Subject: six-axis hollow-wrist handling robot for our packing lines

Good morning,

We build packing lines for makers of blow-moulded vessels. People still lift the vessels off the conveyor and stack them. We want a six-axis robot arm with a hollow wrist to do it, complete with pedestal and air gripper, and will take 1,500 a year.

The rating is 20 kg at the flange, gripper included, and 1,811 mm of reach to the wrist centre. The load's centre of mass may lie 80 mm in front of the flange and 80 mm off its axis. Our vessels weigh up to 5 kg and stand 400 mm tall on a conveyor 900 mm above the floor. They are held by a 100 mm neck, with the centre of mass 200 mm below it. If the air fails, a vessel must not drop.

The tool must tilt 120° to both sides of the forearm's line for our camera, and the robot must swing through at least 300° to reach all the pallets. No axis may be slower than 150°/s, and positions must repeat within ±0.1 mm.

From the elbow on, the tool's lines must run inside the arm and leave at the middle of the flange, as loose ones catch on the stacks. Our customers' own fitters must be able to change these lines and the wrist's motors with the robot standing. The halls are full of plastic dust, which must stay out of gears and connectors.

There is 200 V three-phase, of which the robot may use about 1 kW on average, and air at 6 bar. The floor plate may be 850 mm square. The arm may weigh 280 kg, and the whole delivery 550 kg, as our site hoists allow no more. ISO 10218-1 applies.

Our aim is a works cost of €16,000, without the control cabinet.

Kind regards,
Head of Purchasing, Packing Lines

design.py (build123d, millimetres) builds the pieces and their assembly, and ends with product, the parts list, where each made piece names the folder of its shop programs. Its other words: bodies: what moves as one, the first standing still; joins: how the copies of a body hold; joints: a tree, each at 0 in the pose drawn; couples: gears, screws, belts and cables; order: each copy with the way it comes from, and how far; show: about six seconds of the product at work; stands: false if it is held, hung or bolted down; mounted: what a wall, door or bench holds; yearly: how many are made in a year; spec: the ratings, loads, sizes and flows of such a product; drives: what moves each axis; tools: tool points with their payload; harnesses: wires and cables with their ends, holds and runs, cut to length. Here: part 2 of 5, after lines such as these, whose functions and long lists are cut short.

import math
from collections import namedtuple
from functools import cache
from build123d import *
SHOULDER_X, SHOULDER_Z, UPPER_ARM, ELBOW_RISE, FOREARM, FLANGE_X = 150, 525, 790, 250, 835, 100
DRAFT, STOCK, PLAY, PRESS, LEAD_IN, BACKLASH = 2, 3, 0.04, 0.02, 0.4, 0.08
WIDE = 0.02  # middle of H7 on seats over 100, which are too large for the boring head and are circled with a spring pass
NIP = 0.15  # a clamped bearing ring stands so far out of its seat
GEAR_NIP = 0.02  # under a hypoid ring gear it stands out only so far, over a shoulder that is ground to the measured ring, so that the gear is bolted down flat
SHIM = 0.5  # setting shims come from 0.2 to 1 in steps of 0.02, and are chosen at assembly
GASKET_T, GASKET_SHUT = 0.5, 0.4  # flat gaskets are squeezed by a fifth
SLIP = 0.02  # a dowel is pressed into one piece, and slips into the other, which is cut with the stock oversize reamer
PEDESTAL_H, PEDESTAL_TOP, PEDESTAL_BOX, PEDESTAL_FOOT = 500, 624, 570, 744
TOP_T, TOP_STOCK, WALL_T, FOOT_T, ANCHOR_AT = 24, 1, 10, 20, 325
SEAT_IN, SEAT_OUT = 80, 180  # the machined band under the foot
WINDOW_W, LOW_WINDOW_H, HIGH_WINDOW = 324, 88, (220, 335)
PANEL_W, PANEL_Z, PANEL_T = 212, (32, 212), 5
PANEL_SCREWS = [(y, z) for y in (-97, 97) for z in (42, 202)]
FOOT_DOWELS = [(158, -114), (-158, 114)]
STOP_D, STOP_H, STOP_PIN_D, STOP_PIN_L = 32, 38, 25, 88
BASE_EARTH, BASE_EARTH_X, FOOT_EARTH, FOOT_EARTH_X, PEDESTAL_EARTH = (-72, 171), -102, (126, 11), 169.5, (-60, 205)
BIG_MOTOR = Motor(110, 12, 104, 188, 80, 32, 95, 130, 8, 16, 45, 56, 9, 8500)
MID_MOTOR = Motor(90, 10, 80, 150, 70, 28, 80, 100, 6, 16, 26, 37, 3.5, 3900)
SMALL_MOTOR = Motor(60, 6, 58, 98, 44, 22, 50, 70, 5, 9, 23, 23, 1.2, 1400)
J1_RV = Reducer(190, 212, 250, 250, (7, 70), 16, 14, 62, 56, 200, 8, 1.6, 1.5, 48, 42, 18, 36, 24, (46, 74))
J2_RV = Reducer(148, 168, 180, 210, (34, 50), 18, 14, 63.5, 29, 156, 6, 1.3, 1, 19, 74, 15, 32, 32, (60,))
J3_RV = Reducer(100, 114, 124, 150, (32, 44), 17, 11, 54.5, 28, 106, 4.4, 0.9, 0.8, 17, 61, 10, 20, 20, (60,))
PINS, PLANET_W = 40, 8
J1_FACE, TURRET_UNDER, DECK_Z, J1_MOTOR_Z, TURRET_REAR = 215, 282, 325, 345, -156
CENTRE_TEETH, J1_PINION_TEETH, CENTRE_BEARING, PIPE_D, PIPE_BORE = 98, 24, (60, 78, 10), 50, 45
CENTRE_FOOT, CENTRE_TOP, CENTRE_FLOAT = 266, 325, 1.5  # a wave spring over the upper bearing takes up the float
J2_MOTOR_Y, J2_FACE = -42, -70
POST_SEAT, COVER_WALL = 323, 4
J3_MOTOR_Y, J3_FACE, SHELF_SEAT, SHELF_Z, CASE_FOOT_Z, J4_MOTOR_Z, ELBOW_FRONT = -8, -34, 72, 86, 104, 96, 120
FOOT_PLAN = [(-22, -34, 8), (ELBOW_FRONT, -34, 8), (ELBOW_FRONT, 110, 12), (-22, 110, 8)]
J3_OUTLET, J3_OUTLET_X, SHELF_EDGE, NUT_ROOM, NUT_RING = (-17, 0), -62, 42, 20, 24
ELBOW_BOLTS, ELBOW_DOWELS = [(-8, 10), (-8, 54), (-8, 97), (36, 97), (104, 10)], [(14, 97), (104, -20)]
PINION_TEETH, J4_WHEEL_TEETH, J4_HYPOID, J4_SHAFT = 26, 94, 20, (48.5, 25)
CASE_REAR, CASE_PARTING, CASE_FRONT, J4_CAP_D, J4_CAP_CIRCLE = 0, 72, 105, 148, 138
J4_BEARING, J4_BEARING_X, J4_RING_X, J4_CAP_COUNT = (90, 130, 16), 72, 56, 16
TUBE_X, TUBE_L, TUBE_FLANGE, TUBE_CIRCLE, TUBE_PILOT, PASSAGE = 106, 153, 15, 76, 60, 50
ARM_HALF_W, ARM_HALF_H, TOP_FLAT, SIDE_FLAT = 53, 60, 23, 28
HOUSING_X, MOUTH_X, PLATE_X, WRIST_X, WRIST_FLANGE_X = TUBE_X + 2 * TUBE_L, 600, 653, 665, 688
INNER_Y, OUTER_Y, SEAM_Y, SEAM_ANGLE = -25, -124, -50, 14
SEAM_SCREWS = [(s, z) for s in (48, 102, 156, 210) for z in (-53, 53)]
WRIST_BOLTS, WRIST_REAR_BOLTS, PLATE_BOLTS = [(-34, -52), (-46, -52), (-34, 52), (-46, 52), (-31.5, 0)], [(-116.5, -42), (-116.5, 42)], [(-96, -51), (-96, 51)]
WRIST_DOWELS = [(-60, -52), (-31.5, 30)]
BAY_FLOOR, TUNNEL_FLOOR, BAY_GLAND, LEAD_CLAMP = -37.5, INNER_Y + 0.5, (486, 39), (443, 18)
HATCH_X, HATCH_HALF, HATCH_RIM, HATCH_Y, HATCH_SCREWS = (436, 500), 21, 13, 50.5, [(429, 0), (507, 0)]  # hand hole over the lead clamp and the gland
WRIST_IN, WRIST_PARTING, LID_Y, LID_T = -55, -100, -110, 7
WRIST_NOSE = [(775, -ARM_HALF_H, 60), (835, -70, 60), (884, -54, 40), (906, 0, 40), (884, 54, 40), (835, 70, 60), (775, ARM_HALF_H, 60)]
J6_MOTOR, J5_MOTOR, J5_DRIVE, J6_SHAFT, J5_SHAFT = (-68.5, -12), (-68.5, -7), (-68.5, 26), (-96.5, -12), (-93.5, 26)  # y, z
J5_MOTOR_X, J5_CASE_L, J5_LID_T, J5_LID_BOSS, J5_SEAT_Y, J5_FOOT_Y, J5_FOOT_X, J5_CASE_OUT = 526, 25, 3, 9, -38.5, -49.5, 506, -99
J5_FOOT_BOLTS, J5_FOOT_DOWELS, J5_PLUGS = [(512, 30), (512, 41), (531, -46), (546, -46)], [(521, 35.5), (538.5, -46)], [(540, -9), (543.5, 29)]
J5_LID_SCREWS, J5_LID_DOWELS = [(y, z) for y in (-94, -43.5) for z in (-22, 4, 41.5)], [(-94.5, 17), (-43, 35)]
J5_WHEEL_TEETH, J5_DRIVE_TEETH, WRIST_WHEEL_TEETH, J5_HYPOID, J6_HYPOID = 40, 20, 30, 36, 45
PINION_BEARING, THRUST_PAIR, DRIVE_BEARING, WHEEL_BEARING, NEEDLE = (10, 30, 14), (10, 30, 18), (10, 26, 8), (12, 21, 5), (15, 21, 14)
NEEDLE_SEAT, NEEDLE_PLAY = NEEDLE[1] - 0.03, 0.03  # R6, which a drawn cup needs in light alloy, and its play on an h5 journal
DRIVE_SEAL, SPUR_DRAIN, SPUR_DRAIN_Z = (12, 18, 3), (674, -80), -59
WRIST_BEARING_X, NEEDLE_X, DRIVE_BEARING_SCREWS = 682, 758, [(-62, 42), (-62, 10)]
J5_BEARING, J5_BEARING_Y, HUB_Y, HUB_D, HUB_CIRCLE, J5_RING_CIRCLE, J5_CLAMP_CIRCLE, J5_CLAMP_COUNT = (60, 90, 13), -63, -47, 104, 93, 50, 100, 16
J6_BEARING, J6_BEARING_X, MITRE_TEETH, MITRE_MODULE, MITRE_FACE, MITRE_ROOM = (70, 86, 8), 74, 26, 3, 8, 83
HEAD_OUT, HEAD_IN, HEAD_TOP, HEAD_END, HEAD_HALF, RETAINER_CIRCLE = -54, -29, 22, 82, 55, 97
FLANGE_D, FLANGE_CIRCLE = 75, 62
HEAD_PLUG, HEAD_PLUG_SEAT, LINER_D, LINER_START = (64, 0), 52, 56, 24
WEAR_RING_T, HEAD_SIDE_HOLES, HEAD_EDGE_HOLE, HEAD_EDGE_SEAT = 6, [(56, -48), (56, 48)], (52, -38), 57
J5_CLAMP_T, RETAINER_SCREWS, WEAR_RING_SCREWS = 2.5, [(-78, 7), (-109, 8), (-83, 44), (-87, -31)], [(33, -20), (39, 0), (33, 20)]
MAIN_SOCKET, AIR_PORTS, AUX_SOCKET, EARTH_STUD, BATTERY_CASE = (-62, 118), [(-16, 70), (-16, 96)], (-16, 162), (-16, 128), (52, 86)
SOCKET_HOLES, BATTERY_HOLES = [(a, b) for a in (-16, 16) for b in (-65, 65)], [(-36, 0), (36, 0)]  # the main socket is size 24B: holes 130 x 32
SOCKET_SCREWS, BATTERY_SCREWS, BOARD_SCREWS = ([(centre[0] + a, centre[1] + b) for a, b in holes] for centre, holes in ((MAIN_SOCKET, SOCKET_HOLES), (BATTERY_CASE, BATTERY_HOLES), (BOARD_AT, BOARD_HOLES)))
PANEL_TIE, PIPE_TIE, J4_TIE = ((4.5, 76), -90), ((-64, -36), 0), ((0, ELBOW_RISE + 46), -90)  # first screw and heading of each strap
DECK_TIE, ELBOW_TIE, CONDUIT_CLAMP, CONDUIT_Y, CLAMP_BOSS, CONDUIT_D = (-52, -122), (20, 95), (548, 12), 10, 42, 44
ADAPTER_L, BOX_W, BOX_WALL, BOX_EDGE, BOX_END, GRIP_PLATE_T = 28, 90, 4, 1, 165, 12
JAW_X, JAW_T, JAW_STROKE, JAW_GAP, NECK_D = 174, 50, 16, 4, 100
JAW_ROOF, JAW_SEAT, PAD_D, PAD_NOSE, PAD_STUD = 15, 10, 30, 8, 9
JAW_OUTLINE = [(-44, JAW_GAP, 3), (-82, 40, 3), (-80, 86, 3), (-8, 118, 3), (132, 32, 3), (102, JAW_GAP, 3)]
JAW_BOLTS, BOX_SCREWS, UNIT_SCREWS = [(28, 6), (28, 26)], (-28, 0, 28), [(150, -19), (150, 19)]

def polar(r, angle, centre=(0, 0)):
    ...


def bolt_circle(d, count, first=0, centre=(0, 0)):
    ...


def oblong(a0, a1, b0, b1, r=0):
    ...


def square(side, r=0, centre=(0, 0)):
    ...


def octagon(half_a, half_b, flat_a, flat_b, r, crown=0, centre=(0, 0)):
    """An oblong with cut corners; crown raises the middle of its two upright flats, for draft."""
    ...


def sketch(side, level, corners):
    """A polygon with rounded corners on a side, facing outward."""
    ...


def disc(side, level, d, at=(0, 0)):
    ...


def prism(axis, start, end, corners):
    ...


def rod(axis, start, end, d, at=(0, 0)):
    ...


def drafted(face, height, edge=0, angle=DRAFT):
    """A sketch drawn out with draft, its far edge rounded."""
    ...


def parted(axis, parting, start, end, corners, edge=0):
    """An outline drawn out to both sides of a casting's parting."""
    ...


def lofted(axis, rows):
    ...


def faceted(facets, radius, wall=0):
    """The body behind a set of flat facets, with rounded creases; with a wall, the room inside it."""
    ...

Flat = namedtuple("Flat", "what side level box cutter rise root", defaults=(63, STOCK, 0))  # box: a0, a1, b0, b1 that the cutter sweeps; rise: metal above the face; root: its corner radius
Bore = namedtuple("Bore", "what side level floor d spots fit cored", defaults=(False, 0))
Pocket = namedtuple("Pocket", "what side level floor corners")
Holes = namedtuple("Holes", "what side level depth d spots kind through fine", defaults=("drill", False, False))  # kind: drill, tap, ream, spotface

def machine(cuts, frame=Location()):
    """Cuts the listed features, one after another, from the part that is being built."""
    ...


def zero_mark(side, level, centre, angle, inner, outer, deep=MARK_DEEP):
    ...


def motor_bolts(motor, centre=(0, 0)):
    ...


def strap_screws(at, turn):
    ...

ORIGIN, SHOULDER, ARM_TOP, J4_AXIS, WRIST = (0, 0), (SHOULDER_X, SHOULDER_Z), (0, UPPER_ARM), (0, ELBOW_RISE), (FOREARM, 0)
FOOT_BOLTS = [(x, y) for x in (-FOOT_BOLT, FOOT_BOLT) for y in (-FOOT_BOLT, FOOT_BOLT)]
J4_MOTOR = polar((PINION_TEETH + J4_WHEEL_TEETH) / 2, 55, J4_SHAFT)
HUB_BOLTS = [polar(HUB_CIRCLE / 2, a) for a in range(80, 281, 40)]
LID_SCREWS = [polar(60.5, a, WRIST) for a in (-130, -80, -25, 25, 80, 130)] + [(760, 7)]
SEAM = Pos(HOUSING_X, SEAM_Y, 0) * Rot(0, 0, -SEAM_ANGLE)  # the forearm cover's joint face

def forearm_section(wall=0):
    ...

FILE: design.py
def seam_y(x):
    return SEAM_Y - (x - HOUSING_X) * math.tan(math.radians(SEAM_ANGLE))


@cache
def forearm_housing_body():
    rear, front = HOUSING_X - 5, PLATE_X + 5
    with BuildPart() as body:
        add(parted("Z", 0, -ARM_HALF_H - 1, ARM_HALF_H + 1, [(rear, seam_y(rear) - 4), (front, seam_y(front) - 4), (front, INNER_Y), (MOUTH_X + 2, INNER_Y, 4), (MOUTH_X + 2, 22, 10), (MOUTH_X + 24, 70), (rear, 70)]))
        add(prism("X", rear - 5, front + 5, forearm_section()[:5] + [(-130, ARM_HALF_H), (-130, -ARM_HALF_H)]), mode=Mode.INTERSECT)
    return body.part


@cache
def forearm_housing_room():
    rear = HOUSING_X + 12
    tunnel = forearm_section(6)[:4] + [(TUNNEL_FLOOR, ARM_HALF_H - 6, 5), (TUNNEL_FLOOR, 6 - ARM_HALF_H, 5)]
    with BuildPart() as room:
        add(prism("Y", -135, BAY_FLOOR, oblong(rear, PLATE_X - 17, 5 - ARM_HALF_H, ARM_HALF_H - 5, 5)))  # motor bay
        add(prism("X", PLATE_X - 30, PLATE_X + 25, oblong(-100, BAY_FLOOR, -43.5, 43.5, 1)))  # frame round the J6 motor, which closes the cover's rim
        add(prism("X", rear, PLATE_X + 25, tunnel))  # conduit tunnel
        add(rod("X", HOUSING_X - 35, rear + 1, PASSAGE - 2))
        add([prism("Y", J5_SEAT_Y - 2, BAY_FLOOR + 1, pad) for pad in (oblong(J5_FOOT_X, 551, 24, 45, 3), oblong(J5_MOTOR_X, 551, -58, -32, 3))], mode=Mode.SUBTRACT)  # pads under the J5 gear case
        add(rod("Y", CLAMP_BOSS, 60, 22, CONDUIT_CLAMP), mode=Mode.SUBTRACT)
        add([rod("Y", CLAMP_BOSS + 1, 60, 12, at) for at in HATCH_SCREWS], mode=Mode.SUBTRACT)
        add([rod("Y", -12, 17, 11, at).moved(SEAM) for at in SEAM_SCREWS], mode=Mode.SUBTRACT)
    return room.part


FOREARM_HOUSING_CUTS = [
    Flat("rear face", "-X", HOUSING_X, (-130, 75, -75, 75), 63, 5),
    Bore("pilot", "-X", HOUSING_X, HOUSING_X + 4, TUBE_PILOT, [ORIGIN], True, PASSAGE - 4),
    Bore("passage", "-X", HOUSING_X + 4, HOUSING_X + 18, PASSAGE + 2, [ORIGIN], False, PASSAGE - 4),
    Holes("forearm bolts", "-X", HOUSING_X, 12, 6, bolt_circle(TUBE_CIRCLE, 9, 90), "tap", True),
    *[Flat("seat of the J5 gear case", "-Y", J5_SEAT_Y, box, 12, 2) for box in ((490, 566, 20, 46.5), (522, 556, -54.5, -16))],
    Holes("J5 gear case bolts", "-Y", J5_SEAT_Y, 10.5, 5, J5_FOOT_BOLTS, "tap"),
    Holes("J5 gear case dowels", "-Y", J5_SEAT_Y, 8, 4, J5_FOOT_DOWELS, "ream"),
    Holes("gland seat", "-Y", BAY_FLOOR + 2, 3, 30, [BAY_GLAND], "spotface"),
    Holes("gland", "-Y", BAY_FLOOR + 2, 11, 20, [BAY_GLAND], "tap", True),
    Holes("lead clamp screw seat", "-Y", BAY_FLOOR + 2, 3, 14, [LEAD_CLAMP], "spotface"),
    Holes("lead clamp screw", "-Y", BAY_FLOOR + 2, 11, 6.6, [LEAD_CLAMP]),
    Flat("front face", "+X", PLATE_X, (-185, 0, -80, 80), 63, 5),
    Holes("wrist bolts", "+X", PLATE_X, 13, 6, WRIST_BOLTS + PLATE_BOLTS, "tap"),
    Holes("wrist dowels", "+X", PLATE_X, 9, 5 + SLIP, WRIST_DOWELS, "ream"),
    Flat("hatch seat", "+Y", HATCH_Y, (HATCH_X[0] - HATCH_RIM - 1, HATCH_X[1] + HATCH_RIM + 1, -42, 42), 20),
    Pocket("hand hole", "+Y", HATCH_Y, ARM_HALF_W - 7, oblong(*HATCH_X, -HATCH_HALF, HATCH_HALF, 7)),
    Holes("hatch", "+Y", HATCH_Y, 8, 4, HATCH_SCREWS, "tap", True),
    Holes("conduit clamp screw seat", "+Y", CLAMP_BOSS + 8, 4, 12, [CONDUIT_CLAMP], "spotface"),
    Holes("conduit clamp screw", "+Y", CLAMP_BOSS + 8, 9, 6.6, [CONDUIT_CLAMP])]
FOREARM_SEAM_CUTS = [
    Flat("cover face", "-Y", 0, (-75, 275, -80, 80), 63, 5),
    Holes("cover screws", "-Y", 0, 10, 4, SEAM_SCREWS, "tap")]


def make_forearm_housing():
    with BuildPart() as part:
        add(forearm_housing_body())
        add(forearm_housing_room(), mode=Mode.SUBTRACT)
        machine(FOREARM_HOUSING_CUTS)
        machine(FOREARM_SEAM_CUTS, SEAM)
    return part.part


SIDE_COVER_FACETS = [((0, OUTER_Y, 0), (0, -1, 0)), ((HOUSING_X + 1, SEAM_Y, 0), (-1, -0.12, 0)), ((420, -94, 0), (-0.62, -0.78, 0)), ((PLATE_X - 0.5, -110, 0), (0.96, -0.28, 0)),
                     *[((HOUSING_X, SEAM_Y, s * ARM_HALF_H), (-0.012, -0.05, s)) for s in (1, -1)], *[((PLATE_X, OUTER_Y, s * 48), (-0.05, -0.72, s * 0.69)) for s in (1, -1)]]


@cache
def forearm_cover_body():
    with BuildPart() as body:
        add(faceted(SIDE_COVER_FACETS, 8).moved(SEAM.inverse()))
        split(bisect_by=Plane.XZ.offset(-2))
    return body.part


@cache
def forearm_cover_room():
    with BuildPart() as room:
        add(faceted(SIDE_COVER_FACETS, 8, COVER_WALL).moved(SEAM.inverse()))
        split(bisect_by=Plane.XZ.offset(-20))
        add([rod("Y", -80, 2, 17, at) for at in SEAM_SCREWS], mode=Mode.SUBTRACT)
    return room.part


SEAM_SEAT = -8
FOREARM_COVER_CUTS = [
    Flat("joint face", "+Y", -GASKET_SHUT, (-75, 275, -80, 80), 63, 2.5),
    Holes("screws", "+Y", 0, -SEAM_SEAT, 4.5, SEAM_SCREWS),
    *[Pocket("scallop for a screw head", "-Y", round(0.18 * s) - 60, SEAM_SEAT, oblong(s - 5.5, s + 5.5, *sorted((z - math.copysign(5.5, z), z + math.copysign(16, z))), 5.5)) for s, z in SEAM_SCREWS]]


def make_forearm_cover():
    with BuildPart() as part:
        add(forearm_cover_body())
        add(forearm_cover_room(), mode=Mode.SUBTRACT)
        machine(FOREARM_COVER_CUTS)
    return part.part


@cache
def wrist_body_body():
    rear = WRIST_X - 6
    side = [(rear - 30, -ARM_HALF_H - 1), *WRIST_NOSE, (rear - 30, ARM_HALF_H + 1)]
    plan = [(rear, WRIST_PARTING), (rear + 1, OUTER_Y - 1), (700, OUTER_Y - 1), (748, LID_Y - LID_T), (920, LID_Y - STOCK), (920, WRIST_IN + STOCK), (776, WRIST_IN + STOCK, 6), (752, -75, 30),
            (700, -75, 8), (WRIST_FLANGE_X + 4, -54, 10), (WRIST_FLANGE_X + 2, INNER_Y, 3), (rear + 3, INNER_Y)]
    with BuildPart() as body:
        add(drafted(sketch("+Y", WRIST_PARTING, side), 80, 0, 1.2))
        add(drafted(sketch("-Y", WRIST_PARTING, side), WRIST_PARTING - OUTER_Y, 14))
        add(prism("Z", -80, 80, plan), mode=Mode.INTERSECT)
    return body.part


@cache
def wrist_body_room():
    return rod("Y", -150, -80, 105, WRIST) + rod("Y", -85, WRIST_IN + STOCK + 1, 78, WRIST)


J5_RING_Y = J5_BEARING_Y - J5_BEARING[2]
WRIST_BODY_CUTS = [
    Flat("rear face", "-X", WRIST_X, (-195, -5, -80, 80), 63, 6),
    Pocket("room for the spur gears", "-X", WRIST_X, WRIST_BEARING_X + NIP, [(-115, -37, 20), (-52, -37, 14), (-52, 50, 14), (-115, 50, 21)]),
    Holes("pinion shafts", "-X", WRIST_BEARING_X, 112, 17, [J5_SHAFT, J6_SHAFT]),
    Holes("needle bearings", "-X", WRIST_BEARING_X, NEEDLE_X + NEEDLE[2] - WRIST_BEARING_X, NEEDLE_SEAT, [J5_SHAFT, J6_SHAFT], "ream"),
    Bore("pinion bearings", "-X", WRIST_BEARING_X + NIP, WRIST_BEARING_X + THRUST_PAIR[2] + SHIM, THRUST_PAIR[1], [J5_SHAFT, J6_SHAFT], True, 20),
    Holes("bearing retainer", "-X", WRIST_BEARING_X, 10, 4, RETAINER_SCREWS, "tap"),
    Holes("inner bolts", "-X", WRIST_X, WRIST_FLANGE_X - WRIST_X, 6.6, WRIST_BOLTS),
    Holes("outer bolts", "-X", WRIST_X, 15, 5, WRIST_REAR_BOLTS, "tap"),
    Holes("dowels", "-X", WRIST_X, 9, 5 + SLIP, WRIST_DOWELS, "ream"),
    Pocket("cover seat", "-Y", LID_Y - LID_T - 1, LID_Y, [(747, -22.5, 10), (807, -84.5, 10), (925, -84.5, 10), (925, 84.5, 10), (807, 84.5, 10), (747, 22.5, 10)]),
    Bore("room for the ring gears", "-Y", LID_Y, J5_RING_Y + NIP, 112, [WRIST], False, 76),
    Bore("J5 bearing", "-Y", J5_RING_Y, J5_BEARING_Y, J5_BEARING[1], [WRIST], True, 76),
    Bore("J5 seal", "-Y", J5_BEARING_Y, WRIST_IN + STOCK + 1, 85, [WRIST], True, 76),
    Holes("bearing clamp ring", "-Y", J5_RING_Y, 9, 4, bolt_circle(J5_CLAMP_CIRCLE, J5_CLAMP_COUNT, 0, WRIST), "tap"),
    Holes("cover", "-Y", LID_Y, 10, 4, LID_SCREWS, "tap"),
    Flat("face toward the head", "+Y", WRIST_IN, (705, 925, -90, 90), 50),
    zero_mark("+Y", WRIST_IN, WRIST, 90, 54, 72),
    Flat("seat of the inner bolts", "+Y", -52, (WRIST_FLANGE_X, WRIST_FLANGE_X + 18, -82, 82), 16, 27),
    Holes("oil plug seat", "-Z", SPUR_DRAIN_Z, 4, 14, [SPUR_DRAIN], "spotface"),
    Holes("oil drain and vent of the spur gears", "-Z", SPUR_DRAIN_Z, 22, 8, [SPUR_DRAIN], "tap", True, True)]


def make_wrist_body():
    with BuildPart() as part:
        add(wrist_body_body())
        add(wrist_body_room(), mode=Mode.SUBTRACT)
        machine(WRIST_BODY_CUTS)
    return part.part


@cache
def wrist_head_body():
    box = lambda half, flat: [(-45, -half), *octagon(half + 1.5, half, flat, flat, 6, 1.5)[:5], (-45, half)]
    with BuildPart() as barrel:
        add(lofted("X", [(HEAD_TOP - 6, box(46, 22)), (46, box(49, 25)), (56, box(HEAD_HALF - 1, 40)), (HEAD_END + 6, box(HEAD_HALF - 1, 40))]))
        add(parted("Z", 0, -70, 70, oblong(HEAD_TOP - 4, HEAD_END + 5, -70, 70)), mode=Mode.INTERSECT)
    with BuildPart() as body:
        add(parted("Z", 0, -70, 70, oblong(-70, HEAD_END + 5, HEAD_OUT - 5, HEAD_IN + 4)))
        add(prism("Y", -70, 0, [(-61, 0), (-59, -60, 56), (20, -60, 40), (HEAD_END + 6, -HEAD_HALF), (HEAD_END + 6, HEAD_HALF), (20, 60, 40), (-59, 60, 56)]), mode=Mode.INTERSECT)
        add(barrel.part)
    return body.part


@cache
def wrist_head_room():
    return rod("X", 34, 115, 76) + rod("Y", -90, -34, 76) + rod("X", HEAD_TOP - 5, 40, 46)


WRIST_HEAD_CUTS = [
    Flat("outer face", "-Y", HEAD_OUT, (-130, 105, -80, 80), 63, 5),
    Bore("hub pilot", "-Y", HEAD_OUT, HUB_Y, HUB_D + WIDE, [ORIGIN], True, 74),
    zero_mark("-Y", HEAD_OUT, ORIGIN, 90, 55, 64),
    Bore("room for the mitre pinion", "-Y", HUB_Y, -31, MITRE_ROOM, [ORIGIN]),
    Holes("hub bolts", "-Y", HUB_Y, HEAD_IN - HUB_Y, 5.5, HUB_BOLTS),
    Holes("equipment holes", "-Y", HEAD_OUT, 8, 4, HEAD_SIDE_HOLES, "tap"),
    Holes("bolt seats", "+Y", HEAD_IN, 6, 10, HUB_BOLTS, "spotface"),
    Holes("oil plug seat", "+Y", HEAD_PLUG_SEAT, 5, 14, [HEAD_PLUG], "spotface"),
    Holes("oil drain and vent", "+Y", HEAD_PLUG_SEAT, 15, 8, [HEAD_PLUG], "tap", True, True),
    Flat("end face", "+X", HEAD_END - NIP, (-130, 75, -75, 75), 63, 5.5),
    Bore("O-ring", "+X", HEAD_END - NIP, HEAD_END - 1.2, J6_BEARING[1] + 4, [ORIGIN], False, 74),
    zero_mark("+X", HEAD_END - NIP, ORIGIN, 0, 51, 59),
    Bore("J6 bearing", "+X", HEAD_END - 1.2, J6_BEARING_X, J6_BEARING[1], [ORIGIN], True, 74),
    Bore("room for the mitre gear", "+X", J6_BEARING_X, 31, MITRE_ROOM, [ORIGIN], False, 44),
    Bore("liner", "+X", 31, LINER_START - 1, LINER_D, [ORIGIN], True, 44),
    Bore("collar of the conduit's cuff", "+X", LINER_START - 1, HEAD_TOP - 16, LINER_D - 2, [ORIGIN], False, 44),
    Holes("bearing retainer", "+X", HEAD_END, 10, 3, bolt_circle(RETAINER_CIRCLE, 12, 15), "tap"),
    Flat("top", "-X", HEAD_TOP, (-24, 62, -82, 72), 20, 4),
    Holes("wear ring", "-X", HEAD_TOP, 5, 4, WEAR_RING_SCREWS, "tap"),
    Holes("equipment seat", "+Z", HEAD_EDGE_SEAT, 2, 6, [HEAD_EDGE_HOLE], "spotface"),
    Holes("equipment hole", "+Z", HEAD_EDGE_SEAT, 6, 4, [HEAD_EDGE_HOLE], "tap")]


def make_wrist_head():
    with BuildPart() as part:
        add(wrist_head_body())
        add(wrist_head_room(), mode=Mode.SUBTRACT)
        machine(WRIST_HEAD_CUTS)
    return part.part


# ======== Turned pieces and gears, about z. Steps are (diameter, z of their end); a third number is the diameter at which a cone starts.

Turned = namedtuple("Turned", "start outside inside", defaults=((),))
Teeth = namedtuple("Teeth", "module count start end")
Keyway = namedtuple("Keyway", "width reach start end")
Groove = namedtuple("Groove", "what mouth floor start end")  # diameters at its mouth and its floor


def tip(module, count):
    return module * (count + 2)


def stepped(start, steps, outward):
    """Points (r, z) along the steps, with a lead-in chamfer on each corner that stands out."""
    points, z = [], start
    for k, (d, end, *cone) in enumerate(steps):
        rises = [(d - steps[n][0]) * outward / 2 if 0 <= n < len(steps) else 1 for n in (k - 1, k + 1)]
        first, last = (0 if cone or d < 6 or rise < 0.3 else rise if rise < 0.9 else LEAD_IN for rise in rises)
        points += [(cone[0] / 2, z)] if cone else [(d / 2 - outward * first, z), (d / 2, z + first)]
        points += [(d / 2, end - last), (d / 2 - outward * last, end)]
        z = end
    return list(dict.fromkeys((round(r, 4), round(z, 4)) for r, z in points))


def half_section(piece):
    inside = piece.inside or [(0, piece.outside[-1][1])]
    return sketch("+Y", 0, stepped(piece.start, piece.outside, 1) + stepped(piece.start, inside, -1)[::-1])


def involute(r, base):
    angle = math.acos(min(base / r, 1))
    return math.tan(angle) - angle

def half_gap(r, module, count, backlash=BACKLASH):
    """Half the angle between two 20 degree involute teeth at a radius."""
    pitch = module * count / 2
    base = pitch * math.cos(math.radians(20))
    return math.degrees(math.pi / 2 / count + backlash / 2 / pitch + involute(r, base) - involute(pitch, base))


def tooth_gaps(teeth):
    """What the hob takes away."""
    m, pitch, edges = teeth.module, teeth.module * teeth.count / 2, []
    radii = [pitch - 1.25 * m, max(pitch - 0.9 * m, pitch * math.cos(math.radians(20))), pitch + 0.2 * m, pitch + 1.1 * m]
    flank = lambda k, side: [(*polar(r, (k + 0.5) * 360 / teeth.count + side * half_gap(r, m, teeth.count)), teeth.start) for r in radii]
    for k in range(teeth.count):
        a, b, following = flank(k, -1), flank(k, 1), flank(k + 1, -1)
        edges += [Edge.make_three_point_arc(a[3], a[2], a[1]), Edge.make_line(a[1], a[0]), Edge.make_line(a[0], b[0]), Edge.make_line(b[0], b[1]), Edge.make_three_point_arc(*b[1:]), Edge.make_line(b[3], following[3])]
    return Solid.extrude(Face(disc("+Z", teeth.start, 2 * pitch + 6 * m).outer_wire(), [Wire(edges)]), (0, 0, teeth.end - teeth.start))


def keyway(key):
    return prism("Z", key.start, key.end, oblong(0, key.reach, -key.width / 2, key.width / 2))


def keyseat(width, shaft, start, end):
    """DIN 6885 A seat in a shaft, toward +x."""
    return Pocket("keyseat", "+X", shaft / 2, shaft / 2 - 0.6 * width, oblong(-width / 2, width / 2, start, end, width / 2))


def turned(piece, teeth=(), key=None, cuts=(), groove=None):
    with BuildPart() as part:
        revolve(half_section(piece), Axis.Z)
        if groove:
            add(ring(*sorted((groove.floor, groove.mouth + math.copysign(1, groove.mouth - groove.floor))), groove.start, groove.end), mode=Mode.SUBTRACT)
        for rim in teeth:
            add(tooth_gaps(rim), mode=Mode.SUBTRACT, clean=False)
        if key:
            add(keyway(key), mode=Mode.SUBTRACT, clean=False)
        machine(cuts)
    return part.part


# J1 to J3
PIPE_SCREWS, PIPE_FOOT, PIPE_TOP = bolt_circle(75, 4, 45), J1_FACE - 5, J1_MOTOR_Z - 4
CABLE_PIPE = dict(piece=Turned(PIPE_FOOT, [(86, J1_FACE), (J1_RV.hollow - PLAY, J1_FACE + 4), (PIPE_D, PIPE_TOP)], [(PIPE_BORE, PIPE_TOP)]),
                  cuts=[Holes("screws", "-Z", PIPE_FOOT, 5, 4.5, PIPE_SCREWS)])
# The centre gear's upper bearing is pressed on. Its lower journal slides into the reducer's bearing as the teeth are turned into mesh, and is bonded there
CENTRE_SEAT, CENTRE_JOURNAL = CENTRE_BEARING[0] + PRESS, CENTRE_BEARING[0] - PLAY / 2
# The stop pin of J3 bends at about 1200 N m; after a crash it is driven out of its through bore and renewed.
STOP_PIN = dict(piece=Turned(0, [(STOP_PIN_D + 2 * PRESS, STOP_PIN_L)]))
CENTRE_GEAR = dict(piece=Turned(CENTRE_FOOT, [(CENTRE_JOURNAL, 276), (66, 277.5), (tip(J1_RV.module, J1_RV.sun), 287), (66, 304), (tip(J1_RV.module, CENTRE_TEETH), 314), (66, 315), (CENTRE_SEAT, CENTRE_TOP)], [(52, CENTRE_TOP)]),
                   teeth=[Teeth(J1_RV.module, J1_RV.sun, 277.5, 287), Teeth(J1_RV.module, CENTRE_TEETH, 304, 314)])
SHAFT_SHOULDER, DRAW_NUT_L, MOTOR_KEY = 8, 28, (5, 16, 10, 24)
KEY_RELIEF = Groove("undercut behind the keyway", 16, 21.6, 25, 29)  # run-out and chip room for the slotting tool
J1_PINION = dict(piece=Turned(SHAFT_SHOULDER, [(28, 31), (tip(J1_RV.module, J1_PINION_TEETH), 46)], [(16 + PRESS, 46)]), teeth=[Teeth(J1_RV.module, J1_PINION_TEETH, 31, 46)], key=Keyway(5, 10.3, SHAFT_SHOULDER, 46))


def input_gear(reducer, motor, wall):
    room, end = motor.seat + DRAW_NUT_L + 1, wall + reducer.length + 1.5 + PLANET_W + 1
    neck = round(reducer.module * (reducer.sun - 2.5) - 0.3, 1)
    return dict(piece=Turned(SHAFT_SHOULDER, [(26, room + 4), (neck, end - 10), (tip(reducer.module, reducer.sun), end)], [(16 + PRESS, motor.seat), (15.6, room), (5.5, end)]),
                teeth=[Teeth(reducer.module, reducer.sun, end - 10, end)], key=Keyway(5, 10.3, SHAFT_SHOULDER, KEY_RELIEF.start + 1), groove=KEY_RELIEF)


J2_INPUT_GEAR = input_gear(J2_RV, BIG_MOTOR, J2_MOTOR_Y - J2_FACE)
J3_INPUT_GEAR = input_gear(J3_RV, MID_MOTOR, J3_MOTOR_Y - J3_FACE)
DRAW_NUT_AF, DRAW_NUT_CUTS = 13, [Holes("draw bolt", "+Z", DRAW_NUT_L, 13, 5, [ORIGIN], "tap", True), Holes("motor shaft", "-Z", 0, 13.5, 10, [ORIGIN], "tap")]


def make_draw_nut():
    with BuildPart() as part:
        with BuildSketch():
            RegularPolygon(DRAW_NUT_AF / 2, 6, major_radius=False)
        extrude(amount=DRAW_NUT_L)
        machine(DRAW_NUT_CUTS)
    return part.part


# J4 to J6: spur stages of module 1
def spur_wheel(count, bore, hub_end, key):
    return dict(piece=Turned(0, [(tip(1, count), 9), *[(17, hub_end)] * (hub_end > 9)], [(bore, hub_end)]), teeth=[Teeth(1, count, 0, 9)], key=Keyway(key, round(bore / 2 + 0.47 * key, 1), 0, hub_end))


SET_SCREW_Z = 8.5
MOTOR_PINION = dict(piece=Turned(3, [(20, 14), (tip(1, PINION_TEETH), 23)], [(SMALL_MOTOR.shaft + PRESS, 23)]), teeth=[Teeth(1, PINION_TEETH, 14, 23)], cuts=[Holes("set screw", "+X", 10, 6, 4, [(0, SET_SCREW_Z)], "tap", True)])
J4_WHEEL = spur_wheel(J4_WHEEL_TEETH, PINION_BEARING[0] + PRESS, 15, 3)
WRIST_WHEEL = spur_wheel(WRIST_WHEEL_TEETH, PINION_BEARING[0] + PRESS, 15, 3)
J5_DRIVE_PINION = spur_wheel(J5_DRIVE_TEETH, 7, 9, 2)
SPUR_X, J5_SPUR_X, J5_CASE_END = PLATE_X + 14, J5_MOTOR_X + 14, J5_MOTOR_X + J5_CASE_L
# A keyed sleeve joins the wheel's stub to the drive shaft. With its clip off it slides forward, the J5 gear case lifts out, and the J6 motor after it.
STUB_D, STUB_END, COUPLING_L, COUPLING_SLIDE = 9, 574, 27, 14
COUPLING_X = STUB_END + 0.5 - COUPLING_L / 2
CLIP_GROOVE = Groove("groove for the DIN 6799 clip", STUB_D, 7, COUPLING_X + COUPLING_L, COUPLING_X + COUPLING_L + 0.95)
STUB_KEYS, PINION_KEY = [(3, STUB_D, STUB_END + z, STUB_END + z + 10) for z in (-12, 3)], (2, 7, SPUR_X + 1.5, SPUR_X + 7.5)
J5_COUPLING = dict(piece=Turned(0, [(16, COUPLING_L)], [(STUB_D + PLAY, COUPLING_L)]), key=Keyway(3, 5.9, 0, COUPLING_L))
WHEEL_JOURNAL, DRIVE_JOURNAL = WHEEL_BEARING[0] + PRESS / 2, DRIVE_BEARING[0] + PRESS / 2  # m5
J5_WHEEL = dict(piece=Turned(J5_SPUR_X - 6, [(WHEEL_JOURNAL, J5_SPUR_X - 1), (14.5, J5_SPUR_X), (tip(1, J5_WHEEL_TEETH), J5_SPUR_X + 9), (14.5, J5_CASE_END), (WHEEL_JOURNAL, COUPLING_X - 0.5), (STUB_D, STUB_END)]),
                teeth=[Teeth(1, J5_WHEEL_TEETH, J5_SPUR_X, J5_SPUR_X + 9)], cuts=[keyseat(*STUB_KEYS[0])])
DRIVE_BEARING_X, DRIVE_D = WRIST_X - DRIVE_BEARING[2], DRIVE_SEAL[0]
J5_DRIVE_SHAFT = dict(piece=Turned(STUB_END + 1, [(STUB_D, CLIP_GROOVE.start + COUPLING_SLIDE + 1.5), (DRIVE_D, DRIVE_BEARING_X), (DRIVE_JOURNAL, SPUR_X), (7 + PRESS, SPUR_X + 9)]),
                      cuts=[keyseat(*STUB_KEYS[1]), keyseat(*PINION_KEY)], groove=CLIP_GROOVE)
BOLT_RING, BOLT_RING_SEAT = (8.5, 1.5), TUBE_X - 1.2  # an O-ring round each forearm bolt keeps the oil off the joint face
J4_SPINDLE = dict(piece=Turned(CASE_REAR + 1, [(55, J4_BEARING_X + GEAR_NIP), (J4_BEARING[0], J4_BEARING_X + J4_BEARING[2]), (100, TUBE_X), (TUBE_PILOT - PLAY, TUBE_X + 3.5)], [(PASSAGE, TUBE_X + 3.5)]),
                  cuts=[Holes("forearm bolts", "+Z", TUBE_X, TUBE_X - J4_BEARING_X, 6.6, bolt_circle(TUBE_CIRCLE, 9, 90)), Holes("their O-rings", "+Z", BOLT_RING_SEAT, 2, sum(BOLT_RING), bolt_circle(TUBE_CIRCLE, 9, 90), "spotface")])
J4_CAP_SEAT = CASE_FRONT - 4.5
J4_BEARING_CAP = dict(piece=Turned(J4_BEARING_X + J4_BEARING[2], [(J4_CAP_D - PLAY, CASE_FRONT)], [(115, 101), (102, CASE_FRONT)]),
                      cuts=[Holes("screws", "+Z", CASE_FRONT, 17, 4.5, bolt_circle(J4_CAP_CIRCLE, J4_CAP_COUNT)), Holes("counterbores", "+Z", J4_CAP_SEAT, 5, 7.5, bolt_circle(J4_CAP_CIRCLE, J4_CAP_COUNT), "spotface")])
CENTRING_RING = dict(piece=Turned(-3.9, [(TUBE_PILOT - PLAY, 3.9)], [(PASSAGE, 3.9)]))
# The cross shaft's taper roller bearings stand back to back. They are open, so the mitre gears share the wrist's oil bath.
CROSS_BEARING, HUB_SEAT, J5_RING_PILOT, SHIM_T = (20, 37, 12, 9), 53, 40, 1  # 32904: its cone is as wide as the whole bearing, its cup 9
CROSS_BEARINGS_AT = (-HUB_Y, -J5_RING_Y - CROSS_BEARING[2])
CROSS_SPACER = dict(piece=Turned(CROSS_BEARINGS_AT[0] + CROSS_BEARING[2], *[[(d, CROSS_BEARINGS_AT[1], d)] for d in (25, CROSS_BEARING[0] + 0.1)]))  # ground 0.02 shorter than the measured gap between the cones, for their preload
HUB_CORD, HUB_GROOVE = 1.5, Groove("groove for the O-ring", HUB_D - PLAY, 101.7, 49.5, 51.5)  # seals the pilot of the head, whose barrel leaves no room for bolts in front
J5_HUB = dict(piece=Turned(-HUB_Y, [(HUB_D - PLAY, -HEAD_OUT), (70, -J5_BEARING_Y), (J5_BEARING[0], -J5_RING_Y - GEAR_NIP), (J5_RING_PILOT - PLAY, 80)],
                           [(CROSS_BEARING[1] - PRESS / 2, CROSS_SPACER["piece"].start), (33, CROSS_BEARINGS_AT[1]), (CROSS_BEARING[1] - PRESS / 2, 80)]),
              cuts=[Holes("head bolts", "-Z", -HUB_Y, 7, 5, HUB_BOLTS, "tap", True), Holes("ring gear bolts", "-Z", -HUB_Y, 29, 5.5, bolt_circle(J5_RING_CIRCLE, 8)),
                    Holes("counterbores", "-Z", HUB_SEAT, 7, 9.5, bolt_circle(J5_RING_CIRCLE, 8), "spotface")], groove=HUB_GROOVE)
J6_RETAINER = dict(piece=Turned(HEAD_END, [(104, HEAD_END + 11)], [(81, HEAD_END + 4), (90, HEAD_END + 11)]), cuts=[Holes("screws", "+Z", HEAD_END + 11, 11, 3.4, bolt_circle(RETAINER_CIRCLE, 12, 15))])
FLANGE_SEAT, FLANGE_DOWEL, SPINDLE_DOWEL = FLANGE_X - 6, polar(FLANGE_CIRCLE / 2, 14), polar(FLANGE_CIRCLE / 2, 134)
TOOL_FLANGE = dict(piece=Turned(HEAD_END - 3, [(54 - PLAY, HEAD_END), (FLANGE_D, FLANGE_X)], [(PASSAGE, FLANGE_X)]),
                   cuts=[Holes("spindle screws", "+Z", FLANGE_X, 18, 4.5, bolt_circle(FLANGE_CIRCLE, 6, 30)), Holes("counterbores", "+Z", FLANGE_SEAT, 7, 8, bolt_circle(FLANGE_CIRCLE, 6, 30), "spotface"),
                         Holes("tool bolts", "+Z", FLANGE_X, 12, 5, bolt_circle(FLANGE_CIRCLE, 6), "tap"), Holes("dowel", "+Z", FLANGE_X, 6, 4, [FLANGE_DOWEL], "ream"),
                         Holes("spindle dowel", "+Z", FLANGE_X, 18.5, 4, [SPINDLE_DOWEL], "ream"), zero_mark("+Z", FLANGE_X, ORIGIN, 0, 36, 41, 5)])
# The liner stands still inside the spindle: its X-ring shuts the oil in, and it keeps the conduit off the turning bore.
X_RING_GROOVE = (37, 39.4)
WRIST_LINER = dict(piece=Turned(LINER_START, [(LINER_D + 3 * PRESS, 31), (LINER_D - 0.6, X_RING_GROOVE[0]), (LINER_D - 3.1, X_RING_GROOVE[1]), (LINER_D - 0.6, 42), (PASSAGE + 3, HEAD_END - 4)], [(PASSAGE, HEAD_END - 4)]))
GRIPPER_ADAPTER = dict(piece=Turned(-3, [(84, ADAPTER_L)], [(FLANGE_D + PLAY, 0), (PASSAGE, ADAPTER_L)]),
                       cuts=[Holes("tool bolts", "-Z", 0, ADAPTER_L, 5.5, bolt_circle(FLANGE_CIRCLE, 6)), Holes("dowel", "-Z", 0, 7, 4 + SLIP, [FLANGE_DOWEL], "ream")])

# The mitre gears have straight stub teeth
# Each is cut 0.015 thin, and a shim sets the pair: 0.03 at the pitch circle, under 3 minutes of arc at the flange.
# Their flanks bear 680 MPa at the rated torque and 1170 at the peak, of 960 and 1530 allowed.
MITRE_BACKLASH = 0.015
MITRE_CONE, MITRE_ADDENDUM, MITRE_DEDENDUM, MITRE_RUN = MITRE_MODULE * MITRE_TEETH / math.sqrt(2), 2, 3, (0.72, 1.14)
MITRE_TOE = 1 - MITRE_FACE / MITRE_CONE
MITRE_TIP_D, MITRE_TIP_Z = round((MITRE_CONE + MITRE_ADDENDUM) * math.sqrt(2), 2), round((MITRE_CONE - MITRE_ADDENDUM) / math.sqrt(2), 2)
MITRE_START, MITRE_RIM = round(MITRE_TOE * MITRE_TIP_Z, 2), [(MITRE_TIP_D, MITRE_TIP_Z, round(MITRE_TOE * MITRE_TIP_D, 2)), (MITRE_TIP_D, 46)]
# The J6 ring gear is pressed onto a square of the cross shaft: 170 MPa on its flats and 135 of torsion at the peak, in steel that yields at 1200.
SQUARE_AF, SQUARE_D, SQUARE_Z, CROSS_END, CROSS_THREAD = 15, 19.3, -J5_RING_Y - 0.2, 89, 12
BESIDE_SQUARE = [(SQUARE_AF / 2, SQUARE_AF / 2 + 10), (-SQUARE_AF / 2 - 10, -SQUARE_AF / 2)]
MITRE_PINION = dict(piece=Turned(MITRE_START, [*MITRE_RIM, (CROSS_BEARING[0], SQUARE_Z), (SQUARE_D, CROSS_END - 1), (9.4, CROSS_END + 2.5), (CROSS_THREAD, CROSS_END + 11)]),
                    cuts=[Flat("flat of the square", "+Z", SQUARE_Z, box, 10, 12.5, 1) for span in BESIDE_SQUARE for box in ((*span, -14, 14), (-14, 14, *span))])
SPINDLE_END = HEAD_END - NIP
MITRE_SPINDLE = dict(piece=Turned(MITRE_START, [*MITRE_RIM, (74, J6_BEARING_X), (J6_BEARING[0], SPINDLE_END)], [(LINER_D, 43), (54, SPINDLE_END)]),
                     cuts=[Holes("flange screws", "+Z", SPINDLE_END, 10, 4, bolt_circle(FLANGE_CIRCLE, 6, 30), "tap"), Holes("dowel", "+Z", SPINDLE_END, 7, 4 + SLIP, [SPINDLE_DOWEL], "ream")])


def mitre_flank():
    """One side of the tooth gap that lies toward +x, at the heel, from the root outward."""
    points = []
    for height, inset in ((-MITRE_DEDENDUM, 1.08), (0.1 - MITRE_DEDENDUM, 0.54), (0.38 - MITRE_DEDENDUM, 0.15), (-2.2, 0), (-1.1, 0), (0, 0), (1.1, 0), (MITRE_ADDENDUM + 0.4, 0)):
        r = MITRE_CONE + height
        x, y = polar(r / math.sqrt(2), math.sqrt(2) * half_gap(r, MITRE_MODULE, MITRE_TEETH * math.sqrt(2), MITRE_BACKLASH))
        points.append(Vector(x, y - inset, (MITRE_CONE - height) / math.sqrt(2)))
    return [p * (MITRE_CONE * math.sqrt(2) / (p.X + p.Z)) for p in points]


def mitre_gear(piece, cuts):
    outline = mitre_flank() + [Vector(p.X, -p.Y, p.Z) for p in mitre_flank()[::-1]]
    ends = [[p * k for p in outline] for k in MITRE_RUN]
    walls = [[ends[0][k - 1], ends[0][k], ends[1][k], ends[1][k - 1]] for k in range(len(outline))]
    gap = Solid(Shell([Face(Wire.make_polygon(points)) for points in ends + walls]))
    with BuildPart() as part:
        revolve(half_section(piece), Axis.Z)
        machine(cuts)
        with PolarLocations(0, MITRE_TEETH):
            add(gap, mode=Mode.SUBTRACT, clean=False)
    return part.part


def make_mitre_pinion():
    return mitre_gear(**MITRE_PINION)


def make_mitre_spindle():
    return mitre_gear(**MITRE_SPINDLE)


def make_cable_pipe():
    return turned(**CABLE_PIPE)


def make_stop_pin():
    return turned(**STOP_PIN)


def make_centre_gear():
    return turned(**CENTRE_GEAR)


def make_j1_pinion():
    return turned(**J1_PINION)


def make_j2_input_gear():
    return turned(**J2_INPUT_GEAR)


def make_j3_input_gear():
    return turned(**J3_INPUT_GEAR)


def make_motor_pinion():
    return turned(**MOTOR_PINION)


def make_j4_wheel():
    return turned(**J4_WHEEL)


def make_wrist_wheel():
    return turned(**WRIST_WHEEL)


def make_j5_wheel():
    return turned(**J5_WHEEL)


def make_j5_drive_pinion():
    return turned(**J5_DRIVE_PINION)


def make_j5_coupling():
    return turned(**J5_COUPLING)


def make_j5_drive_shaft():
    return turned(**J5_DRIVE_SHAFT)


def make_j4_spindle():
    return turned(**J4_SPINDLE)


def make_j4_bearing_cap():
    return turned(**J4_BEARING_CAP)


def make_cross_spacer():
    return turned(**CROSS_SPACER)


def make_centring_ring():
    return turned(**CENTRING_RING)


def make_j5_hub():
    return turned(**J5_HUB)


def make_j6_retainer():
    return turned(**J6_RETAINER)


def make_tool_flange():
    return turned(**TOOL_FLANGE)


def make_wrist_liner():
    return turned(**WRIST_LINER)


def make_gripper_adapter():
    return turned(**GRIPPER_ADAPTER)


# ======== Pieces milled from plate: an outline between two levels, and its features

def milled(axis, start, end, outline, cuts):
    with BuildPart() as part:
        extrude(sketch("+" + axis, start, outline), end - start)
        machine(cuts)
    return part.part


J4_RETAINER_SCREWS, J4_RETAINER_CORNERS = (bolt_circle(d, 3, 115) for d in (40, 84))
J4_CARTRIDGE = dict(axis="Z", start=SHELF_Z, end=CASE_FOOT_Z, outline=FOOT_PLAN, cuts=[
    Bore("pinion bearing", "+Z", CASE_FOOT_Z, CASE_FOOT_Z + NIP - PINION_BEARING[2], PINION_BEARING[1], [J4_SHAFT], True),
    Bore("room for the nut", "+Z", CASE_FOOT_Z + NIP - PINION_BEARING[2], SHELF_Z - 0.5, NUT_ROOM, [J4_SHAFT]),
    Bore("motor pilot", "+Z", CASE_FOOT_Z, J4_MOTOR_Z - 0.5, SMALL_MOTOR.pilot, [J4_MOTOR], True),
    Holes("motor", "+Z", CASE_FOOT_Z, 8, SMALL_MOTOR.bolt, motor_bolts(SMALL_MOTOR, J4_MOTOR), "tap", True),
    Holes("bearing retainer", "+Z", CASE_FOOT_Z, 9, 4, [(x + J4_SHAFT[0], y + J4_SHAFT[1]) for x, y in J4_RETAINER_SCREWS], "tap"),
    Holes("elbow bolts", "+Z", CASE_FOOT_Z, 18, 9, ELBOW_BOLTS),
    Holes("dowels", "+Z", CASE_FOOT_Z, 18.5, 6, ELBOW_DOWELS, "ream"),
    Pocket("motor flange", "-Z", SHELF_Z, J4_MOTOR_Z, square(62, 6, J4_MOTOR)),
    Holes("tie mount", "-X", FOOT_PLAN[0][0], 11, 6, [ELBOW_TIE], "tap")])
PLATE_SEAT = WRIST_X - 6.5
WRIST_MOTOR_PLATE = dict(axis="X", start=PLATE_X, end=WRIST_X, outline=[(OUTER_Y, -ARM_HALF_H, 14), (INNER_Y, -ARM_HALF_H, 2), (INNER_Y, ARM_HALF_H, 2), (OUTER_Y, ARM_HALF_H, 14)], cuts=[
    Bore("J6 motor pilot", "-X", PLATE_X, PLATE_X + 3, SMALL_MOTOR.pilot, [J6_MOTOR], True),
    Bore("J6 motor pinion", "-X", PLATE_X + 3, WRIST_X + 0.5, 30, [J6_MOTOR]),
    Holes("motor", "-X", PLATE_X, 12, 5, motor_bolts(SMALL_MOTOR, J6_MOTOR), "tap", True),
    Holes("dowels", "-X", PLATE_X, 12.5, 5, WRIST_DOWELS, "ream"),
    Holes("counterbores of the outer bolts", "-X", PLATE_SEAT, 6, 9.5, WRIST_REAR_BOLTS, "spotface"),
    Holes("bolts", "-X", PLATE_X, 12, 6.6, WRIST_BOLTS + PLATE_BOLTS),
    Holes("outer bolts", "-X", PLATE_X, 12, 5.5, WRIST_REAR_BOLTS),
    Bore("room for the pinion nuts", "+X", WRIST_X, WRIST_X - 5, 16.5, [J5_SHAFT, J6_SHAFT]),
    Bore("drive shaft bearing", "+X", WRIST_X, DRIVE_BEARING_X, DRIVE_BEARING[1], [J5_DRIVE], True),
    Bore("drive shaft seal", "+X", DRIVE_BEARING_X, PLATE_X - 0.5, DRIVE_SEAL[1], [J5_DRIVE], True),
    Holes("its keeper screws", "+X", WRIST_X, 6.2, 4, DRIVE_BEARING_SCREWS, "tap"),
    Holes("counterbores", "+X", PLATE_SEAT, 7, 11, PLATE_BOLTS, "spotface")])
J5_GEAR_CASE = dict(axis="X", start=J5_FOOT_X, end=J5_CASE_END, outline=[(J5_CASE_OUT, -53, 1), (J5_SEAT_Y, -53, 1), (J5_SEAT_Y, 52, 1), (J5_CASE_OUT, 52, 10)], cuts=[
    Bore("room for the wheel", "+X", J5_CASE_END, J5_SPUR_X - 1, 44, [J5_DRIVE]),
    Bore("motor pinion", "+X", J5_CASE_END, J5_MOTOR_X + 2, 30, [J5_MOTOR]),
    Bore("wheel bearing", "+X", J5_SPUR_X - 1, J5_SPUR_X - 6, WHEEL_BEARING[1] - PRESS / 2, [J5_DRIVE], True),
    Bore("relief under its inner ring", "+X", J5_SPUR_X - 6, J5_SPUR_X - 7, 18, [J5_DRIVE]),
    Holes("lid", "+X", J5_CASE_END, 8, 3, J5_LID_SCREWS, "tap"),
    Holes("lid dowels", "+X", J5_CASE_END, 6, 3, J5_LID_DOWELS, "ream"),
    *[Flat("motor seat", "-X", J5_MOTOR_X, box, 20, J5_MOTOR_X - J5_FOOT_X) for box in ((-122, -26, -76, 25), (-122, J5_FOOT_Y, 0, 66), (-122, -26, 46, 67))],
    Bore("motor pilot", "-X", J5_MOTOR_X, J5_MOTOR_X + 3, SMALL_MOTOR.pilot, [J5_MOTOR], True),
    Holes("motor", "-X", J5_MOTOR_X, 12, 5, motor_bolts(SMALL_MOTOR, J5_MOTOR), "tap"),
    Flat("lower foot", "-Y", J5_FOOT_Y, (502, 564, -60, -39), 20, 51),
    *[Holes("grease port", "-Y", J5_CASE_OUT, depth, 8, [at], "tap", True, True) for at, depth in zip(J5_PLUGS, (16, 10))],
    Holes("foot bolts", "+Y", J5_SEAT_Y, 11, 5.5, J5_FOOT_BOLTS),
    Holes("dowels", "+Y", J5_SEAT_Y, 11.5, 4 + SLIP, J5_FOOT_DOWELS, "ream")])
J5_LID_END, J5_LID_SHOULDER = J5_CASE_END + J5_LID_BOSS, J5_CASE_END + WHEEL_BEARING[2] + 0.2
J5_GEAR_LID = dict(axis="X", start=J5_CASE_END, end=J5_LID_END, outline=[(J5_CASE_OUT, -28, 2), (J5_SEAT_Y - 0.5, -28, 2), (J5_SEAT_Y - 0.5, 52, 2), (-76, 52, 10), (J5_CASE_OUT, 44, 5)], cuts=[
    Bore("wheel bearing", "-X", J5_CASE_END, J5_LID_SHOULDER, WHEEL_BEARING[1], [J5_DRIVE], True),
    Holes("dowels", "-X", J5_CASE_END, J5_LID_BOSS + 0.5, 3 + SLIP, J5_LID_DOWELS, "ream"),
    Holes("screws", "-X", J5_CASE_END, J5_LID_T + 1, 3.4, J5_LID_SCREWS),
    Bore("seal", "+X", J5_LID_END, J5_LID_SHOULDER - 0.5, DRIVE_SEAL[1], [J5_DRIVE], True),
    *[Flat("flange", "+X", J5_CASE_END + J5_LID_T, (-122, -26, *span), 20, J5_LID_BOSS - J5_LID_T) for span in ((-40, 12), (38.5, 64))]])
# The wear ring holds the conduit's cuff in the head, and lets it swivel.
WEAR_RING = dict(axis="X", start=HEAD_TOP - WEAR_RING_T, end=HEAD_TOP, outline=[(-20, -37, 14), (45, -37, 34), (45, 37, 34), (-20, 37, 14)], cuts=[
    Bore("passage", "-X", HEAD_TOP - WEAR_RING_T, HEAD_TOP + 0.5, PASSAGE, [ORIGIN]),
    Holes("screws", "-X", HEAD_TOP - WEAR_RING_T, WEAR_RING_T, 4.5, WEAR_RING_SCREWS)])
WRIST_RETAINER = dict(axis="X", start=WRIST_BEARING_X - 5, end=WRIST_BEARING_X, outline=[(-114.5, -36.5, 20), (-66, -36.5, 10), (-66, 49.5, 10), (-114.5, 49.5, 21)], cuts=[  # takes the hypoid pinions' thrust
    Bore("wheel hubs", "+X", WRIST_BEARING_X, WRIST_BEARING_X - 5.5, 24, [J5_SHAFT, J6_SHAFT]),
    Holes("screws", "+X", WRIST_BEARING_X, 5, 4.5, RETAINER_SCREWS)])
BOX_IN = BOX_W / 2 - BOX_WALL
GRIPPER_PLATE = dict(axis="X", start=ADAPTER_L, end=ADAPTER_L + GRIP_PLATE_T, outline=oblong(0.2 - BOX_IN, BOX_IN - 0.2, PLAY - BOX_IN, BOX_IN - PLAY, 3), cuts=[
    Holes("gland", "+X", ADAPTER_L + GRIP_PLATE_T, GRIP_PLATE_T, 20, [ORIGIN], "tap", True),
    Holes("tool bolts", "+X", ADAPTER_L + GRIP_PLATE_T, GRIP_PLATE_T, 5.5, bolt_circle(FLANGE_CIRCLE, 6)),
    *[Holes("box screws", side, s * (BOX_IN - PLAY), 9.5, 4, [(ADAPTER_L + GRIP_PLATE_T / 2, y) for y in BOX_SCREWS], "tap") for side, s in (("+Z", 1), ("-Z", -1))]])
JAW_PADS = [polar((NECK_D + PAD_D) / 2, angle) for angle in (45, 135)]


def jaw(hand):
    """A left or right jaw, its recess for the neck upward. Four rubber pads centre the neck and press on it with 1130 N in all:
    at a friction of 0.5 they hold 565 N, and 210 N by the gripper's spring alone. Open, they leave 9 mm all round it."""
    bolts = [(hand * z, y) for y, z in JAW_BOLTS]
    return dict(axis="Z", start=0, end=JAW_T, outline=[(hand * x, y, r) for x, y, r in JAW_OUTLINE], cuts=[
        Bore("room for the neck", "+Z", JAW_T, JAW_ROOF, NECK_D + 22, [ORIGIN]),
        Bore("beds of the pads", "+Z", JAW_T, JAW_ROOF, PAD_D + 0.2, JAW_PADS),
        Holes("pads", "+Z", JAW_ROOF, PAD_STUD + 0.5, 8, JAW_PADS, "tap"),
        Holes("counterbores", "+Z", JAW_SEAT, JAW_ROOF - JAW_SEAT + 1, 13, bolts, "spotface"),
        Holes("bolts", "+Z", JAW_SEAT, JAW_SEAT, 6.6, bolts)])


JAW, COUNTER_JAW = jaw(-1), jaw(1)


def make_j4_cartridge():
    return milled(**J4_CARTRIDGE)


def make_wrist_motor_plate():
    return milled(**WRIST_MOTOR_PLATE)


def make_wrist_retainer():
    return milled(**WRIST_RETAINER)


def make_j5_gear_case():
    return milled(**J5_GEAR_CASE)


def make_j5_gear_lid():
    return milled(**J5_GEAR_LID)


def make_wear_ring():
    return milled(**WEAR_RING)


def make_gripper_plate():
    return milled(**GRIPPER_PLATE)


def make_jaw():
    return milled(**JAW)


def make_counter_jaw():
    return milled(**COUNTER_JAW)


GRIPPER_BOX_CUTS = [*[Holes("plate screws", side, s * BOX_W / 2, BOX_WALL, 4.5, [(ADAPTER_L + GRIP_PLATE_T / 2, y) for y in BOX_SCREWS]) for side, s in (("+Z", 1), ("-Z", -1))],
                    *[Pocket("slot for a gripper screw", "+Z", BOX_W / 2, BOX_IN - 0.5, oblong(x - 14, x + 3.3, y - 3.3, y + 3.3, 3.3)) for x, y in UNIT_SCREWS],
                    Pocket("hand hole for the hoses and the gland", "-Z", -BOX_W / 2, 0.5 - BOX_IN, oblong(44, 124, -30, 30, 8))]


def make_gripper_box():
    with BuildPart() as part:
        with BuildSketch(Plane.YZ.offset(ADAPTER_L)):
            RectangleRounded(BOX_W, BOX_W, BOX_EDGE)
            Rectangle(2 * BOX_IN, 2 * BOX_IN, mode=Mode.SUBTRACT)
        extrude(amount=BOX_END - ADAPTER_L)
        machine(GRIPPER_BOX_CUTS)
    return part.part


# ======== Sheet and plate, drawn in the flat. Holes are (x, y, d); a bend is (x where it starts, angle), with an inner radius of one thickness.

Sheet = namedtuple("Sheet", "t outline holes windows bends cuts", defaults=((), (), (), ()))
K_FACTOR = 0.38


def allowance(t, angle):
    return math.radians(abs(angle)) * t * (1 + K_FACTOR)


def leg(sheet, count):
    """Where the flat lies after so many bends."""
    frame = Location()
    for x, angle in sheet.bends[:count]:
        centre = 2 * sheet.t if angle > 0 else -sheet.t
        frame = frame * Pos(x, 0, centre) * Rot(0, -angle, 0) * Pos(-x - allowance(sheet.t, angle), 0, -centre)
    return frame


def folded(sheet):
    with BuildPart() as flat:
        extrude(sketch("+Z", 0, sheet.outline), sheet.t)
        for cutout in [rod("Z", -1, sheet.t + 1, d, (x, y)) for x, y, d in sheet.holes] + [prism("Z", -1, sheet.t + 1, window) for window in sheet.windows]:
            add(cutout, mode=Mode.SUBTRACT)
        machine(sheet.cuts)
    if not sheet.bends:
        return flat.part
    starts, ends = [-999] + [x + allowance(sheet.t, angle) for x, angle in sheet.bends], [x for x, _ in sheet.bends] + [999]
    with BuildPart() as part:
        for k, (start, end) in enumerate(zip(starts, ends)):
            strip = (flat.part & prism("Z", -1, sheet.t + 1, oblong(start, end, -999, 999))).solid()
            add(strip.moved(leg(sheet, k)))
            for x, angle in sheet.bends[k:k + 1]:
                hinge = Axis((x, 0, 2 * sheet.t if angle > 0 else -sheet.t), (0, -angle, 0))
                add(Solid.revolve(strip.faces().sort_by(Axis.X)[-1], abs(angle), hinge).moved(leg(sheet, k)))
    return part.part


def sized(d, spots):
    return [(*at, d) for at in spots]


ANCHORS = [(x, y) for x in (-ANCHOR_AT, 0, ANCHOR_AT) for y in (-ANCHOR_AT, 0, ANCHOR_AT) if x or y]
WALL_H, BOX_INSIDE = PEDESTAL_H - TOP_T - FOOT_T, PEDESTAL_BOX - 2 * WALL_T
PEDESTAL_FOOT_PLATE = Sheet(FOOT_T, square(PEDESTAL_FOOT, 5), sized(22, ANCHORS))

PEDESTAL_TOP_PLATE = Sheet(TOP_T + TOP_STOCK, square(PEDESTAL_TOP, 5), cuts=[  # machined after welding
    *[Flat("robot seat", "+Z", TOP_T, box, 20, TOP_STOCK) for band in ((SEAT_IN, SEAT_OUT), (-SEAT_OUT, -SEAT_IN)) for box in ((*band, -SEAT_OUT, SEAT_OUT), (-SEAT_OUT, SEAT_OUT, *band))],
    Holes("robot bolts", "+Z", TOP_T, TOP_T, 16, FOOT_BOLTS, "tap", True),
    Holes("dowels", "+Z", TOP_T, 17, 12, [(-y, x) for x, y in FOOT_DOWELS], "ream")])
PEDESTAL_TOOLING = Holes("tooling holes", "+Z", TOP_T + TOP_STOCK, TOP_T + TOP_STOCK, 6, bolt_circle(130, 8), "tap", True)  # plugged after milling, as they open into the base
PEDESTAL_EARTH_HOLE = PEDESTAL_TOOLING._replace(what="earth screw", spots=[PEDESTAL_EARTH])
PEDESTAL_SIDE = Sheet(WALL_T, oblong(-BOX_INSIDE / 2, BOX_INSIDE / 2, 0, WALL_H))
PEDESTAL_FRONT = Sheet(WALL_T, [(-PEDESTAL_BOX / 2, 0), (-WINDOW_W / 2, 0), (-WINDOW_W / 2, LOW_WINDOW_H, 6), (WINDOW_W / 2, LOW_WINDOW_H, 6), (WINDOW_W / 2, 0), (PEDESTAL_BOX / 2, 0), (PEDESTAL_BOX / 2, WALL_H), (-PEDESTAL_BOX / 2, WALL_H)],
                       windows=[oblong(-WINDOW_W / 2, WINDOW_W / 2, *HIGH_WINDOW, 6)])

# The connector plate is seen from inside the base.
CONNECTOR_PLATE = Sheet(PANEL_T, oblong(-PANEL_W / 2, PANEL_W / 2, *PANEL_Z, 5), sized(9, PANEL_SCREWS) + sized(12.3, [*AIR_PORTS, AUX_SOCKET]),
                        [oblong(MAIN_SOCKET[0] - 18, MAIN_SOCKET[0] + 18, MAIN_SOCKET[1] - 56, MAIN_SOCKET[1] + 56, 2), square(60, 3, BATTERY_CASE)],
                        cuts=[Holes(what, "+Z", PANEL_T, PANEL_T, d, spots, "tap", True) for what, d, spots in (
                            ("board spacers", 3, BOARD_SCREWS), ("socket, battery case, strap and earth", 4, [*SOCKET_SCREWS, *BATTERY_SCREWS, *strap_screws(*PANEL_TIE), EARTH_STUD]))])
PANEL_GASKET = Sheet(GASKET_T, CONNECTOR_PLATE.outline, sized(9, PANEL_SCREWS), [oblong(-92, 92, 48, 188, 8)])
BATTERY_COVER = Sheet(4, oblong(-42, 42, -33, 33, 6), sized(4.5, BATTERY_HOLES))
BATTERY_LINK = Sheet(0.5, oblong(-20, 20, -6, 6, 3))  # two on the cover and one in the holder's floor put the cells in series
